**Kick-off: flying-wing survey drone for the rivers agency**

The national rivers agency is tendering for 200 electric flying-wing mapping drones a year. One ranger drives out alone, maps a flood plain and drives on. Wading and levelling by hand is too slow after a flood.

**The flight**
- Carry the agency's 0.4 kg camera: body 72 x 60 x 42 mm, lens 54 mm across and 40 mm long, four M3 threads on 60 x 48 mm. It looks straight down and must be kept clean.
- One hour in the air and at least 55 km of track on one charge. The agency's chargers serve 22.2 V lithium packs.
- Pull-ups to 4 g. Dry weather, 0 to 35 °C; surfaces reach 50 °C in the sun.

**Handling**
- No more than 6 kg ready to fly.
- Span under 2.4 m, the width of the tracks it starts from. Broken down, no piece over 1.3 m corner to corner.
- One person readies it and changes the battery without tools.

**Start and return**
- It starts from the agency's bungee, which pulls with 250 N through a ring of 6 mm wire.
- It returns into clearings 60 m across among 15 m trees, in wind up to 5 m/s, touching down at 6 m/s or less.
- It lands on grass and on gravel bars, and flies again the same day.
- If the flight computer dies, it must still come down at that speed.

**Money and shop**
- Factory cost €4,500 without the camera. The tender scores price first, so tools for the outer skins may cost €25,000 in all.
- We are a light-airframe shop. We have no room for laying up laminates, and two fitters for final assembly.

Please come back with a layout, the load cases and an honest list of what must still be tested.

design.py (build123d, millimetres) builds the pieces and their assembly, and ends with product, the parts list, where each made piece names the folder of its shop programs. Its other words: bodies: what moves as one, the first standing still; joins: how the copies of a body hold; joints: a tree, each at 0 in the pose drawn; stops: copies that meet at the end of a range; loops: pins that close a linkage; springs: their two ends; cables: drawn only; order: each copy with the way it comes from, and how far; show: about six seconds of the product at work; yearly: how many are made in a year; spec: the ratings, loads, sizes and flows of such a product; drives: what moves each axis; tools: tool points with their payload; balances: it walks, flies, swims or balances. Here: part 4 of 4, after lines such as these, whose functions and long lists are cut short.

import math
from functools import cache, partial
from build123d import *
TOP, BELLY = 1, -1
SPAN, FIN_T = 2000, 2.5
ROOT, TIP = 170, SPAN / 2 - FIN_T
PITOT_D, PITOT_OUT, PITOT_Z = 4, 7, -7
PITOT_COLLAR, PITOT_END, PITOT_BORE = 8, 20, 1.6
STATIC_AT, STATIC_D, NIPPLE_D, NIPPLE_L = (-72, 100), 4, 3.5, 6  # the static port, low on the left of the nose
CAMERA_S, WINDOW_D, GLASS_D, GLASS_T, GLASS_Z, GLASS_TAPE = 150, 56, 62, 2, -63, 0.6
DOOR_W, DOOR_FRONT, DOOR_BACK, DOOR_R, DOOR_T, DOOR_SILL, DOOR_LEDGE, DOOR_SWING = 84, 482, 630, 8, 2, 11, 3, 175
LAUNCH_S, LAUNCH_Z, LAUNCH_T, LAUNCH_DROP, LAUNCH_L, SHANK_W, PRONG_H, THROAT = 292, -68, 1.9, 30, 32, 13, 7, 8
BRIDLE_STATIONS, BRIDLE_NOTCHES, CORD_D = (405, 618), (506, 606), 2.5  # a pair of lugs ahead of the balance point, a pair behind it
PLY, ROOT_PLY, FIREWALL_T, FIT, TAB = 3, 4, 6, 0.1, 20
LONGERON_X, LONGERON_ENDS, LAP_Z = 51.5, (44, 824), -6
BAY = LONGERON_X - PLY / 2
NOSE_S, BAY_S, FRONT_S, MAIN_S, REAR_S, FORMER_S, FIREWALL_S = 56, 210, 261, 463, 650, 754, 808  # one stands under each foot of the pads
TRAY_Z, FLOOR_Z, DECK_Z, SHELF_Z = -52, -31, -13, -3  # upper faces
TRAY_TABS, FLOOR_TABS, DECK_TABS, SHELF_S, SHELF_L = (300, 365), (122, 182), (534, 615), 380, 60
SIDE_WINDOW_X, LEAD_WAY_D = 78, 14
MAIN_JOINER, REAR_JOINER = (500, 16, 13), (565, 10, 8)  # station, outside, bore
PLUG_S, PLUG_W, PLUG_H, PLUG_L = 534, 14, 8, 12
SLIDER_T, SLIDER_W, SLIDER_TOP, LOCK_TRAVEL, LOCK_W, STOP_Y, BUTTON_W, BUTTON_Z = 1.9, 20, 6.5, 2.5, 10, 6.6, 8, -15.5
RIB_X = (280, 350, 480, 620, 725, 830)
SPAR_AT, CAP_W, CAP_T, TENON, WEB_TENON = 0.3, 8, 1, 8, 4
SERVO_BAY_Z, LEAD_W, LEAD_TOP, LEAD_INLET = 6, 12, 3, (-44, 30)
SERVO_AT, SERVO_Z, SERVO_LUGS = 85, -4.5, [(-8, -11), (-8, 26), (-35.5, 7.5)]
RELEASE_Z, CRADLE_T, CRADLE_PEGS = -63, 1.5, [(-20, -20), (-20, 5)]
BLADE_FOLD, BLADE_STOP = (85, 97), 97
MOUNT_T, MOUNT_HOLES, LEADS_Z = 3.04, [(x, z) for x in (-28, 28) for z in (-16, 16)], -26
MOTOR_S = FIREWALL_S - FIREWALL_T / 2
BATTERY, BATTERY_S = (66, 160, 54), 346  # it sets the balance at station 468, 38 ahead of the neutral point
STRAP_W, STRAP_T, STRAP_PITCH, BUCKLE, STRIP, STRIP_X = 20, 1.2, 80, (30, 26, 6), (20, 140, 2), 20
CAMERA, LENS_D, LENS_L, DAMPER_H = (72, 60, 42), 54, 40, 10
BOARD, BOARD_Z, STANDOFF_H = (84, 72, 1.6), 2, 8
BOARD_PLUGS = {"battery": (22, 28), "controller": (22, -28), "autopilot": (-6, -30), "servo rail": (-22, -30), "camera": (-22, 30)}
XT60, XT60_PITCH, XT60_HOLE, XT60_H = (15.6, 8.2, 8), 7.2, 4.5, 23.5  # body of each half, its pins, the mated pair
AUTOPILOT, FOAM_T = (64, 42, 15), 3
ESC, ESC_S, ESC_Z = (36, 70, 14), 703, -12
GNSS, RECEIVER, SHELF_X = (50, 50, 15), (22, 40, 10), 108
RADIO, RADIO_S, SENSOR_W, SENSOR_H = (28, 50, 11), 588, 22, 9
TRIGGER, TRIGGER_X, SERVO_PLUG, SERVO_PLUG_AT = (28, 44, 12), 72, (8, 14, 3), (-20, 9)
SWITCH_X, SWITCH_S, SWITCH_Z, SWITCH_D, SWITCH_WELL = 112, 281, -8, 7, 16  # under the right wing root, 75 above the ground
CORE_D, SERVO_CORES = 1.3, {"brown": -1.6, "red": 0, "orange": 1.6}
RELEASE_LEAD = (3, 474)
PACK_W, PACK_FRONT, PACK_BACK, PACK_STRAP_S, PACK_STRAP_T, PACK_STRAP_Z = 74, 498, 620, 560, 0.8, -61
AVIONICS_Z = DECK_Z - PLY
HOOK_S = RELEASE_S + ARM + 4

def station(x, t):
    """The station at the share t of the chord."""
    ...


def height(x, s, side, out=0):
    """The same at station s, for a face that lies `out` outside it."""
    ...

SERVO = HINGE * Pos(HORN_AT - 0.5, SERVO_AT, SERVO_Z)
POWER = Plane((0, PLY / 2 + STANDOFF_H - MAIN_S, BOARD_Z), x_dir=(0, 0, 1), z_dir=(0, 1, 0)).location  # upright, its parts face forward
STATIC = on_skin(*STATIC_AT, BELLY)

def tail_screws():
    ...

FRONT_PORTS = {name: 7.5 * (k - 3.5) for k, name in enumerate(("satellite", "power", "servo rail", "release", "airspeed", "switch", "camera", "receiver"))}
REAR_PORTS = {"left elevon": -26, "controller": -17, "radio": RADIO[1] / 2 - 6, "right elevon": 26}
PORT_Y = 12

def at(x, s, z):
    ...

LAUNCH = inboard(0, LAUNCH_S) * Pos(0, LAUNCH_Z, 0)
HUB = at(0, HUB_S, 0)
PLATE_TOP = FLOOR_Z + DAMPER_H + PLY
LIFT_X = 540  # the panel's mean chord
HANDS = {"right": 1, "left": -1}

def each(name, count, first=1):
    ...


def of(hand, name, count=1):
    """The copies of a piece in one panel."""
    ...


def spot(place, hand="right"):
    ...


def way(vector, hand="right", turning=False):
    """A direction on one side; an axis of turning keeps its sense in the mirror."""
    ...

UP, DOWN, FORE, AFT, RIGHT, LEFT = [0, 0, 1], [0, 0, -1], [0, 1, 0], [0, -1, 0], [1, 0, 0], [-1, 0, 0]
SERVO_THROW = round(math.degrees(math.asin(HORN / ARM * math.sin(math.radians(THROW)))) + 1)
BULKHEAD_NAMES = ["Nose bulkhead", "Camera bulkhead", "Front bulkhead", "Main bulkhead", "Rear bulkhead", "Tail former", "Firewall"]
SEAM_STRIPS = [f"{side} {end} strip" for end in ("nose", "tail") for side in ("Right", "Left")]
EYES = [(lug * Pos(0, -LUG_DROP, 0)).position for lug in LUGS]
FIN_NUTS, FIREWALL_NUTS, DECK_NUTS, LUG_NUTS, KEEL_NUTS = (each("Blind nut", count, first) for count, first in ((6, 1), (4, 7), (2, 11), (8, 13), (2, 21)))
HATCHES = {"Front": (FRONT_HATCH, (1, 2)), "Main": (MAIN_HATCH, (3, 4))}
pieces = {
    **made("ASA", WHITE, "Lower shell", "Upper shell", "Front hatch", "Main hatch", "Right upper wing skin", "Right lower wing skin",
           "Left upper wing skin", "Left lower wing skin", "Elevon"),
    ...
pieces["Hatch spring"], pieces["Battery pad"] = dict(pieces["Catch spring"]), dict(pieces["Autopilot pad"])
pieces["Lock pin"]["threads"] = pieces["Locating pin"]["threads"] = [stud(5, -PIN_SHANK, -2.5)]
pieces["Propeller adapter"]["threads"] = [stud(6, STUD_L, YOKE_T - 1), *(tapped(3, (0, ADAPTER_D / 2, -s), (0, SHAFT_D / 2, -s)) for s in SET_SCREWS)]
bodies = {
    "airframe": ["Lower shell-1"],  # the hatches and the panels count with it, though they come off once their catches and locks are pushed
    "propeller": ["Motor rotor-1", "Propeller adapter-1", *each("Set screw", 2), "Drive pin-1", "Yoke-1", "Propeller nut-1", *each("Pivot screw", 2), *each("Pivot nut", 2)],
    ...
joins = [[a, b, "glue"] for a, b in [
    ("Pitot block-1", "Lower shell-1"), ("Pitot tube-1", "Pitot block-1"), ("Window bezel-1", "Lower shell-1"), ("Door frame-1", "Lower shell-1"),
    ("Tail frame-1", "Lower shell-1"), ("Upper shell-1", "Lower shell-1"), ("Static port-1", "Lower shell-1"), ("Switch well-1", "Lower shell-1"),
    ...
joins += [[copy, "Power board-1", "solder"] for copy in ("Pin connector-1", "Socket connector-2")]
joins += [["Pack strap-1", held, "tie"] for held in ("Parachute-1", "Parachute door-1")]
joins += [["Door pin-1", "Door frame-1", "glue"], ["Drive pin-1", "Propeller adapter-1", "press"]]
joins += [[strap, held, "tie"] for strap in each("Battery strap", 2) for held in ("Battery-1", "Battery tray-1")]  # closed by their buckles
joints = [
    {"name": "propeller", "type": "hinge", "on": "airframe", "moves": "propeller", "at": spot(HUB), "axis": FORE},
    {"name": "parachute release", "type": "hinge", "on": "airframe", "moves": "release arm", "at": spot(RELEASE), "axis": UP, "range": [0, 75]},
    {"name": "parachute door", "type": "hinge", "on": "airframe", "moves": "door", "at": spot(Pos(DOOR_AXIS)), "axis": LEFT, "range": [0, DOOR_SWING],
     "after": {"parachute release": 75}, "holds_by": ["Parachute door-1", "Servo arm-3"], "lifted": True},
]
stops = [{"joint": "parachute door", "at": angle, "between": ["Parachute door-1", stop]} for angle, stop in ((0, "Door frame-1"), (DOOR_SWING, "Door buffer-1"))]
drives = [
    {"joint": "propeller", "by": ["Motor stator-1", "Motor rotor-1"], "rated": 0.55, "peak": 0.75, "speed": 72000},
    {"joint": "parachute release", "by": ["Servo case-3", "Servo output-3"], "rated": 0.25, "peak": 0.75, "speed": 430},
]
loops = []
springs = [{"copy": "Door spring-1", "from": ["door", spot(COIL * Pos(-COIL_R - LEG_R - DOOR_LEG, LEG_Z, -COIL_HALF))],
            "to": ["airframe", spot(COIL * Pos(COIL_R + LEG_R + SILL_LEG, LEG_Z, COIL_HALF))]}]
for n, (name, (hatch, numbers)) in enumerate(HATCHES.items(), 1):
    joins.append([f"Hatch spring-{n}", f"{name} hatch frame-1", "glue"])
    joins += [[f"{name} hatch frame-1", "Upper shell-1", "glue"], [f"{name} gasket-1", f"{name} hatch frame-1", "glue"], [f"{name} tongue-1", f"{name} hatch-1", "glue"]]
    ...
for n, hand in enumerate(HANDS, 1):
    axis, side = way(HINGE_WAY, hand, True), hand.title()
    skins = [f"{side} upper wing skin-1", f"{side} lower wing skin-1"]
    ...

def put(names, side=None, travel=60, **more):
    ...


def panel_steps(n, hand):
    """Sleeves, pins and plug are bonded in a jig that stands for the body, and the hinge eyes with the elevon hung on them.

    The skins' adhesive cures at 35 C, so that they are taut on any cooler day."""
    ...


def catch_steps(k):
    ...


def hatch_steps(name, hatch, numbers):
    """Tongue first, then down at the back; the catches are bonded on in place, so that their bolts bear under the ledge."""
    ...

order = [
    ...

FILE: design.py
    {"group": "door", "steps": [put("Parachute door-1"), put("Parachute-1", UP), put("Pack strap-1", in_place="tied")]},

    {"group": "door spring", "steps": [put("Door spring-1"), put("Spring arbor-1", RIGHT, 35)]},
    {"group": "tail cover", "steps": [put("Tail cover-1"), put("Door buffer-1", DOWN, 10)]},
    {"group": "motor", "steps": [put(["Motor stator-1", "Motor rotor-1"]), put("Motor mount-1", FORE, 20), put(each("Motor screw", 4), FORE, 20),
                                 put("Propeller adapter-1", AFT, 30), put(each("Set screw", 2), UP, 15), put("Drive pin-1", AFT, 25)]},
    {"group": "firewall", "steps": [put("Firewall-1"), put(FIREWALL_NUTS, AFT, 10), put("@motor", FORE, 110), put(each("Mount screw", 4), FORE, 20)]},
    {"group": "frame", "steps": [
        put("@right longeron"), put("@keel", LEFT, 20), put("@deck", LEFT, 20), put("Parachute wall-1", LEFT, 20),
        put("@camera floor", LEFT, 20), put("@left longeron", LEFT, 20),
        put([f"{name}-1" for name in BULKHEAD_NAMES[:-1]], UP, 150), put("@firewall", UP, 110),
        put("@release", path=[[0, -PLY - 0.5, 0], [0, 0, -60]]),
        *[step for n, hand in enumerate(HANDS, 1) for step in (put(f"Side shelf-{n}", way(RIGHT, hand), 20), put(f"Body rib-{n}", way(RIGHT, hand), 20),
                                                               put(f"@{hand} lock", DOWN, 40), put(f"Wing socket-{n}", way(RIGHT, hand), 20))],
        put(["Main body sleeve-1", "Rear body sleeve-1"], RIGHT, 350),
        put("@power board", path=[[0, 30, 0], [0, 0, 120]]), put(each("Standoff screw", 4), AFT, 60), put(each("Battery strip", 2), UP, 10),
        put("Motor controller-1", RIGHT, 20), put(["Satellite receiver-1", "Radio receiver-1", "Parachute trigger-1"], UP, 100),
        put(["Airspeed sensor-1", "Battery pad-1"], AFT, 20)]},
    *[{"group": f"{name.lower()} hatch", "steps": [put(f"{name} hatch-1"), put(f"{name} tongue-1", DOWN, 20)]} for name in HATCHES],
    *[catch_steps(k) for k in range(1, 5)],
    {"group": "upper shell", "steps": [
        put("Upper shell-1"), put(["Front hatch frame-1", "Main hatch frame-1"], DOWN, 70), put(["Front gasket-1", "Main gasket-1"], UP, 40),
        put(each("Hatch spring", 2), UP, 25), put(each("Landing pad", 2), UP, 30),
        *[step for name, (hatch, numbers) in HATCHES.items() for step in hatch_steps(name, hatch, numbers)]]},
    {"group": "camera", "steps": [put("Camera plate-1"), put("Camera-1", UP), put(each("Camera screw", 4), DOWN, 20)]},
    *[step for n, hand in enumerate(HANDS, 1) for step in panel_steps(n, hand)],
    put("Lower shell-1"), put("Pitot block-1", AFT, 15), put("Pitot tube-1", AFT, 20), put("Static port-1", -STATIC.z_dir, 15),
    put([f"{strip}-1" for strip in SEAM_STRIPS], UP, 30), put(["Window bezel-1", "Switch well-1", "Door frame-1", "Tail frame-1"], UP, 100),
    put("Window tape-1", UP, 90), put("Window glass-1", UP, 90), put("Lens seal-1", UP, 90), put("Slot filter-1", UP, 90), put("Arming switch-1", UP, 90), put("Switch nut-1", DOWN, 15),
    put("@frame", UP, 110),
    put("@camera", UP, 150), put(each("Damper screw", 4), UP, 100),
    put("Battery-1", UP, 130),
    put(each("Battery strap", 2), in_place="tied"), put("@upper shell", UP, 90),
    put("@avionics", path=[[0, -PLY - 0.3, 0], [0, 0, -130]]), put(each("Tray screw", 2), DOWN, 70),
    put("@tail cover", DOWN, 40), *[put(name, plane.z_dir, 20) for name, plane in zip(each("Tail screw", 4), tail_screws())],
    put("@door spring", path=[[0, 8, 0.5], [0, 0, -40]]),
    put("@door", turn={"at": spot(at(0, HOOK_S, -height(0, HOOK_S, BELLY))), "axis": RIGHT, "angle": 5}, path=[[0, -4.5, 0], [0, 5, -80]]),
    put("Door pin-1", RIGHT, 60),
    put(["Main joiner-1", "Rear joiner-1"], RIGHT, 560),
    *[put(f"@{hand} panel", way(RIGHT, hand), 200, aside={f"Lock slider-{n}": [0, 0, LOCK_TRAVEL]}) for n, hand in enumerate(HANDS, 1)],
    put("Yoke-1", AFT, 30), put("Propeller nut-1", AFT, 20), put(each("Propeller blade", 2), AFT, 30),
    put("Pivot screw-1", UP, 30), put("Pivot nut-1", DOWN, 15), put("Pivot screw-2", DOWN, 30), put("Pivot nut-2", UP, 15),
]


def lead(d, colour, *points):
    """Each point is x, station, height and the way that the lead runs there."""
    return {"d": d, "finish": f"{colour} plastic", "through": [["airframe", spot(at(x, s, z)), list(Vector(*heading).normalized())] for x, s, z, heading in points]}


def from_port(name, dx=0):
    """Up out of the autopilot, then over the joiner in front of it or behind it."""
    x, ahead = (FRONT_PORTS[name], 1) if name in FRONT_PORTS else (REAR_PORTS[name], -1)
    s, top = PLUG_S - ahead * PORT_Y, AVIONICS_Z + FOAM_T + AUTOPILOT[2]
    return (x + dx, s, top, UP), (x + dx, s - ahead * 12, top + 12, [0, ahead, 0])


def by_servo(hand, x, y, z, heading):
    """A point of a lead in the servo's own axes."""
    p, v = (SERVO * Pos(x, y, z)).position, (SERVO * Pos(*heading)).position - SERVO.position
    return HANDS[hand] * p.X, -p.Y, p.Z, way(v, hand)


def on_board(name, tall, heading, dx=0):
    x, y = BOARD_PLUGS[name]
    p = (POWER * Pos(x + dx, y, tall)).position
    return p.X, -p.Y, p.Z, heading


def past_board(sign, z):
    """Forward through the main bulkhead, beside the power board."""
    return (sign * BESIDE, MAIN_S, z, FORE), (sign * BESIDE, MAIN_S - 14, z, FORE)


def past_battery(x, z):
    """Forward along the right longeron, and in to the window of the front bulkhead."""
    return (x, BATTERY_S + 60, z, FORE), (x, FRONT_S + 30, z, FORE), (BATTERY[0] / 2 + 3.5, FRONT_S, z, FORE)


# Supply:
#   22.2 V, 40 A peak: battery with a 50 A fuse at the root of its positive lead (it breaks 2,000 A at 32 V), XT60 plug (the isolator), shunt on the power board, XT60, 80 A controller, three phase leads, motor; 12 AWG.
#   6 V, 5 A: second converter of the power board, a 10 A plug, the autopilot's servo rail, both elevon servos (2 A each at peak) by wing and servo plugs; 22 AWG.
#   6 V, 3 A, apart from all these: the parachute trigger's own cell, the release servo. It fires on the autopilot's word, or when that falls silent in flight.
#   5 V, 3 A: first converter, camera and autopilot; that feeds satellite receiver, both radios and airspeed sensor, and charges the trigger, on their signal leads.
#   The autopilot reads volts and amperes on its supply lead, and gives the controller its throttle and the camera its trigger.
#   The servos' potentiometers are read inside them; the motor is sensorless, and the controller brakes it.
#   The arming switch, on an input of the autopilot, cuts the signals of motor and servos.
#   The airspeed sensor has one hose to the pitot tube and one to the static port.
# Each thin lead to a unit has two to six cores in one sheath.
# Leads are tied to the longerons. Those of the autopilot and the power board have service loops, and the phase leads bullet plugs
BATTERY_TOP, ESC_FRONT, ESC_BACK, ESC_X = TRAY_Z + STRIP[2] + BATTERY[2], ESC_S - ESC[1] / 2, ESC_S + ESC[1] / 2, ESC[2] / 2 - BAY
CAMERA_BACK, CAMERA_TOP, BESIDE = CAMERA_S + CAMERA[1] / 2, PLATE_TOP + CAMERA[2], (BOARD[1] / 2 + BAY) / 2
TRIGGER_BACK, STATIC_END = SHELF_S + TRIGGER[1] / 2, STATIC.offset(-1.5 - NIPPLE_L).origin
cables = [
    *[lead(4.4, colour, (20, BATTERY_S + 40 - 4 * pole, BATTERY_TOP, UP), (24, BATTERY_S + 59 - 3 * pole, BATTERY_TOP + 21 + 4 * pole, (0.2, -1, 0.1)),
           on_board("battery", BOARD[2] + XT60_H, AFT, pole * XT60_PITCH / 2)) for colour, pole in (("red", -1), ("black", 1))],
    *[lead(4.4, colour, on_board("controller", -XT60_H, AFT, pole * XT60_PITCH / 2), (-38, REAR_JOINER[0], 24 + 3 * pole, AFT),
           (-38, REAR_S, 4 + 3 * pole, (0, -1, -0.3)), (ESC_X, ESC_FRONT, ESC_Z + 12 + 2.5 * pole, AFT)) for colour, pole in (("red", -1), ("black", 1))],
    *[lead(3.5, colour, (ESC_X, ESC_BACK, ESC_Z - 6 - 1.2 * x, AFT), (-20 + x, FORMER_S + 16, LEADS_Z + 3 - x, (0.9, -1, -0.1)), (x, MOTOR_S + 1, LEADS_Z, AFT))
      for colour, x in (("red", -4.5), ("yellow", 0), ("black", 4.5))],
    lead(2.5, "white", *from_port("controller"), (-28, RADIO_S - 10, 12, (-0.3, -1, -0.1)), (-33, REAR_S, -4, (-0.15, -1, -0.3)), (ESC_X + 4, ESC_FRONT, ESC_Z + 2, AFT)),
    lead(3, "red", *from_port("power"), (-24, MAIN_JOINER[0] - 12, 13, (-0.5, 1, -0.1)), *past_board(-1, 12), (-BESIDE + 6, MAIN_S - 28, 4, (0.8, 0, -1)),
         on_board("autopilot", BOARD[2] + 4, AFT)),
    lead(2.5, "red", *from_port("servo rail"), (-16, MAIN_JOINER[0] - 13, 12, (-0.6, 1, -0.4)), *past_board(-1, 3), (-BESIDE + 4, MAIN_S - 30, -10, (0.6, 0, -1)),
         on_board("servo rail", BOARD[2] + 11, AFT)),
    lead(2.5, "red", on_board("camera", BOARD[2] + 7, FORE), (40, MAIN_S - 38, -20, (0.3, 1, 0)), *past_battery(BESIDE - 1, -20), (26, BAY_S, -8, (-0.2, 1, 0.2)),
         (22, CAMERA_BACK, -6, FORE)),
    lead(2, "grey", *from_port("camera"), *past_board(1, 15), *past_battery(BAY - 2, 15), (28, BAY_S, 22, (-0.1, 1, 0.3)),
         (24, CAMERA_BACK - 1, CAMERA_TOP + 12, FORE), (24, CAMERA_S + 18, CAMERA_TOP, DOWN)),
    lead(2, "black", *from_port("switch"), (16, MAIN_JOINER[0] - 10, 13, (0.5, 1, -0.1)), *past_board(1, 9), (BAY - 2, BATTERY_S + 30, 5, FORE),
         (LONGERON_X, BATTERY_S - 25, 2, (1, 1, 0)), (SWITCH_X - 16, SWITCH_S + 3, SWITCH_Z + 27, (1, 0.3, 0.3)), (SWITCH_X - 2, SWITCH_S, SWITCH_Z + 18, DOWN)),
    lead(2, "grey", *from_port("airspeed"), (9, MAIN_JOINER[0] - 12, 12, (0.6, 1, -0.4)), *past_board(1, 3), *past_battery(BAY - 2, -35),
         (34, FLOOR_TABS[0] - TAB, -40, FORE), (28, NOSE_S + 14, -16, (-0.4, 1, 0.8)), (SENSOR_W / 2, NOSE_S + 7, PITOT_Z, LEFT)),
    lead(2.5, "orange", *from_port("release"), (30, MAIN_JOINER[0] - 4, 24, RIGHT), (LONGERON_X, MAIN_JOINER[0] - 8, 26, (1, 0.4, 0)),
         (SIDE_WINDOW_X + 4, MAIN_S, 6, FORE), (TRIGGER_X + 7, TRIGGER_BACK, SHELF_Z + 6, FORE)),
    *[lead(CORE_D, colour, (TRIGGER_X - 5 + side, TRIGGER_BACK, SHELF_Z + 6, AFT), (SIDE_WINDOW_X - 8 + side, MAIN_S, 6, AFT),
           (LONGERON_X, MAIN_S + 19 + side, 21, LEFT), (16, RELEASE_LEAD[1] + 3, 21 + side, (-1, 0.2, -0.3)),
           *((RELEASE_LEAD[0] + side, RELEASE_LEAD[1], z, DOWN) for z in (-4, RELEASE_Z + 32))) for colour, side in SERVO_CORES.items()],
    *[lead(2.5, "black", *from_port(name), (sign * 38, MAIN_JOINER[0] - 16, 16, (sign * 0.4, 1, 0.2)), *past_board(sign, 24), (sign * 56, MAIN_S - 30, 24, (sign, 0.6, 0)),
           (sign * SHELF_X, SHELF_S + size[1] / 2, SHELF_Z + size[2] / 2, FORE)) for name, sign, size in (("satellite", -1, GNSS), ("receiver", 1, RECEIVER))],
    lead(2.5, "black", *from_port("radio"), (REAR_PORTS["radio"], RADIO_S - 14, 11, (0, -1, -0.2)), (REAR_PORTS["radio"], RADIO_S, AVIONICS_Z + RADIO[2], DOWN)),
    lead(5, "white", (0, PITOT_END, PITOT_Z, AFT), (0, NOSE_S - PLY / 2 - NIPPLE_L, PITOT_Z, AFT)),  # pitot hose
    lead(5, "white", (STATIC_END.X, -STATIC_END.Y, STATIC_END.Z, -STATIC.z_dir), (-LONGERON_X, STATIC_AT[1] - 4, -14, (1, 0.7, 0.3)),
         (-SENSOR_W / 2 - NIPPLE_L, NOSE_S + PLY / 2 + SENSOR_H / 2, PITOT_Z, RIGHT)),  # static hose
]


def bridle_leg(sign, eye, notch):
    """Spliced into its lug's eye, it lies taped along the belly and goes through a notch of the door into the bag."""
    x, along = PACK_W / 2 - 0.5, math.copysign(1, notch + eye.Y)
    leg = lead(CORD_D, "yellow", (sign * eye.X, -eye.Y, eye.Z, (-sign, 0, 0)), (sign * (eye.X - 8), 0.8 * -eye.Y + 0.2 * notch, eye.Z - 3, (-sign * 0.5, -along, -0.1)),
               (sign * (x + 2), notch - along * 4, -height(x, notch, BELLY, 3.5), (-sign * 0.4, -along, 0)), (sign * x, notch, -height(x, notch, BELLY, -3), UP))
    leg["through"][-1][0] = "door"
    return leg


for hand, sign in HANDS.items():
    outward, inward = way(RIGHT, hand), way(LEFT, hand)
    cables += [bridle_leg(sign, eye, notch) for eye, notch in zip(EYES, BRIDLE_NOTCHES)]
    for colour, side in SERVO_CORES.items():
        s, (x, y), top = PLUG_S + side, SERVO_PLUG_AT, 5 + SERVO_PLUG[2] / 2
        cables += [
            # From the autopilot's socket, with a loop that lets the tray down through the door
            lead(CORE_D, colour, from_port(f"{hand} elevon", side)[0], (sign * 35, s + 8, 11, (sign, 0.5, 0)), (sign * LONGERON_X, s, 0, outward),
                 *((sign * (95 + 20 * math.sin(k * math.pi / 2)), PLUG_S + 20 * math.cos(k * math.pi / 2), side + 2 * k - 4, heading)
                   for k, heading in enumerate((outward, FORE, inward, AFT, outward))), (sign * (ROOT - PLUG_L), s, 0, outward)),
            # Through the cores, with a loop that lets the servo's cover down to be unplugged
            lead(CORE_D, colour, (sign * (ROOT + PLUG_L), s, 0, outward), (sign * (RIB_X[1] - 4), s, 0, outward),
                 (sign * (RIB_X[1] + 20), s + 8, 0, (sign, -0.4, 0)), by_servo(hand, LEAD_INLET[0] - 6, LEAD_INLET[1] + side, -SERVO_Z, (1, 0, 0)),
                 by_servo(hand, 2, 27, 6 + side, (1, 0, 0)), by_servo(hand, 9, 33, 6 + side, (0, 1, 0)), by_servo(hand, -8, 39, 6 + side, (-1, 0, 0)),
                 by_servo(hand, x + side, y + SERVO_PLUG[1], top, (0, -1, 0))),
            lead(CORE_D, colour, by_servo(hand, x + side, y - SERVO_PLUG[1], top, (0, -1, 0)), by_servo(hand, -32, -14, top + side, (-1, 0, 0)),
                 by_servo(hand, -44, 4, 5 + side, (0, 1, 0)), by_servo(hand, -32, 17 + side, 0, (1, 0, 0)))]

product = {
    "name": "Fixed-wing survey drone (flying wing)",
    "yearly": 200,
    "pieces": pieces, "bodies": bodies, "joins": joins, "joints": joints, "stops": stops, "loops": loops, "springs": springs,
    "drives": drives, "cables": cables, "order": order, "balances": True,
    "tools": [{"on": "Camera plate-1", "at": spot(at(0, CAMERA_S, PLATE_TOP)), "payload_kg": 0.4}],
    "show": [
        {"move": {"right blade": BLADE_FOLD[0], "left blade": BLADE_FOLD[1], "propeller": 360}, "seconds": 1},
        {"move": {"propeller": 1440, "right elevon servo": -SERVO_THROW, "left elevon servo": -SERVO_THROW}, "seconds": 1, "steady": True},
        {"move": {"propeller": 2520, "right elevon servo": SERVO_THROW}, "seconds": 1, "steady": True},
        {"move": {"propeller": 3600, "right elevon servo": -SERVO_THROW, "left elevon servo": SERVO_THROW}, "seconds": 1, "steady": True},
        {"move": {"propeller": 4320, "right elevon servo": 0, "left elevon servo": 0}, "seconds": 1},
        {"move": {"right blade": 0, "left blade": 0, "parachute release": 75}, "seconds": 0.8},
        {"move": {"parachute door": DOOR_SWING}, "seconds": 0.8},
    ],
    "spec": {"size": [SPAN, None, None], "grams": 4500, "volts": 22.2, "watts": 190, "run_hours": 1, "use": "outdoor",
             "loads": [{"on": "Yoke-1", "newtons": 30, "way": FORE, "at": spot(HUB)},  # static thrust
                       {"on": "Launch hook-1", "newtons": 250, "way": FORE, "at": spot(LAUNCH * Pos(SHANK_W - LAUNCH_L / 2, PRONG_H + THROAT / 2 - LAUNCH_DROP, 0))},  # 5 g
                       # The canopy opens at 18 m/s with 340 N, first on the front legs.
                       *[{"on": of(hand, "Bridle lug", 2)[0], "newtons": 170, "way": [0, -0.8, -0.6], "at": spot(Pos(EYES[0]), hand)} for hand in HANDS],
                       *[{"on": f"Spar web-{n}", "newtons": 80, "way": UP, "at": spot(at(LIFT_X, station(LIFT_X, SPAR_AT), 0), hand)}
                         for n, hand in enumerate(HANDS, 1)]]},  # a panel's share of the lift at 4 g
}
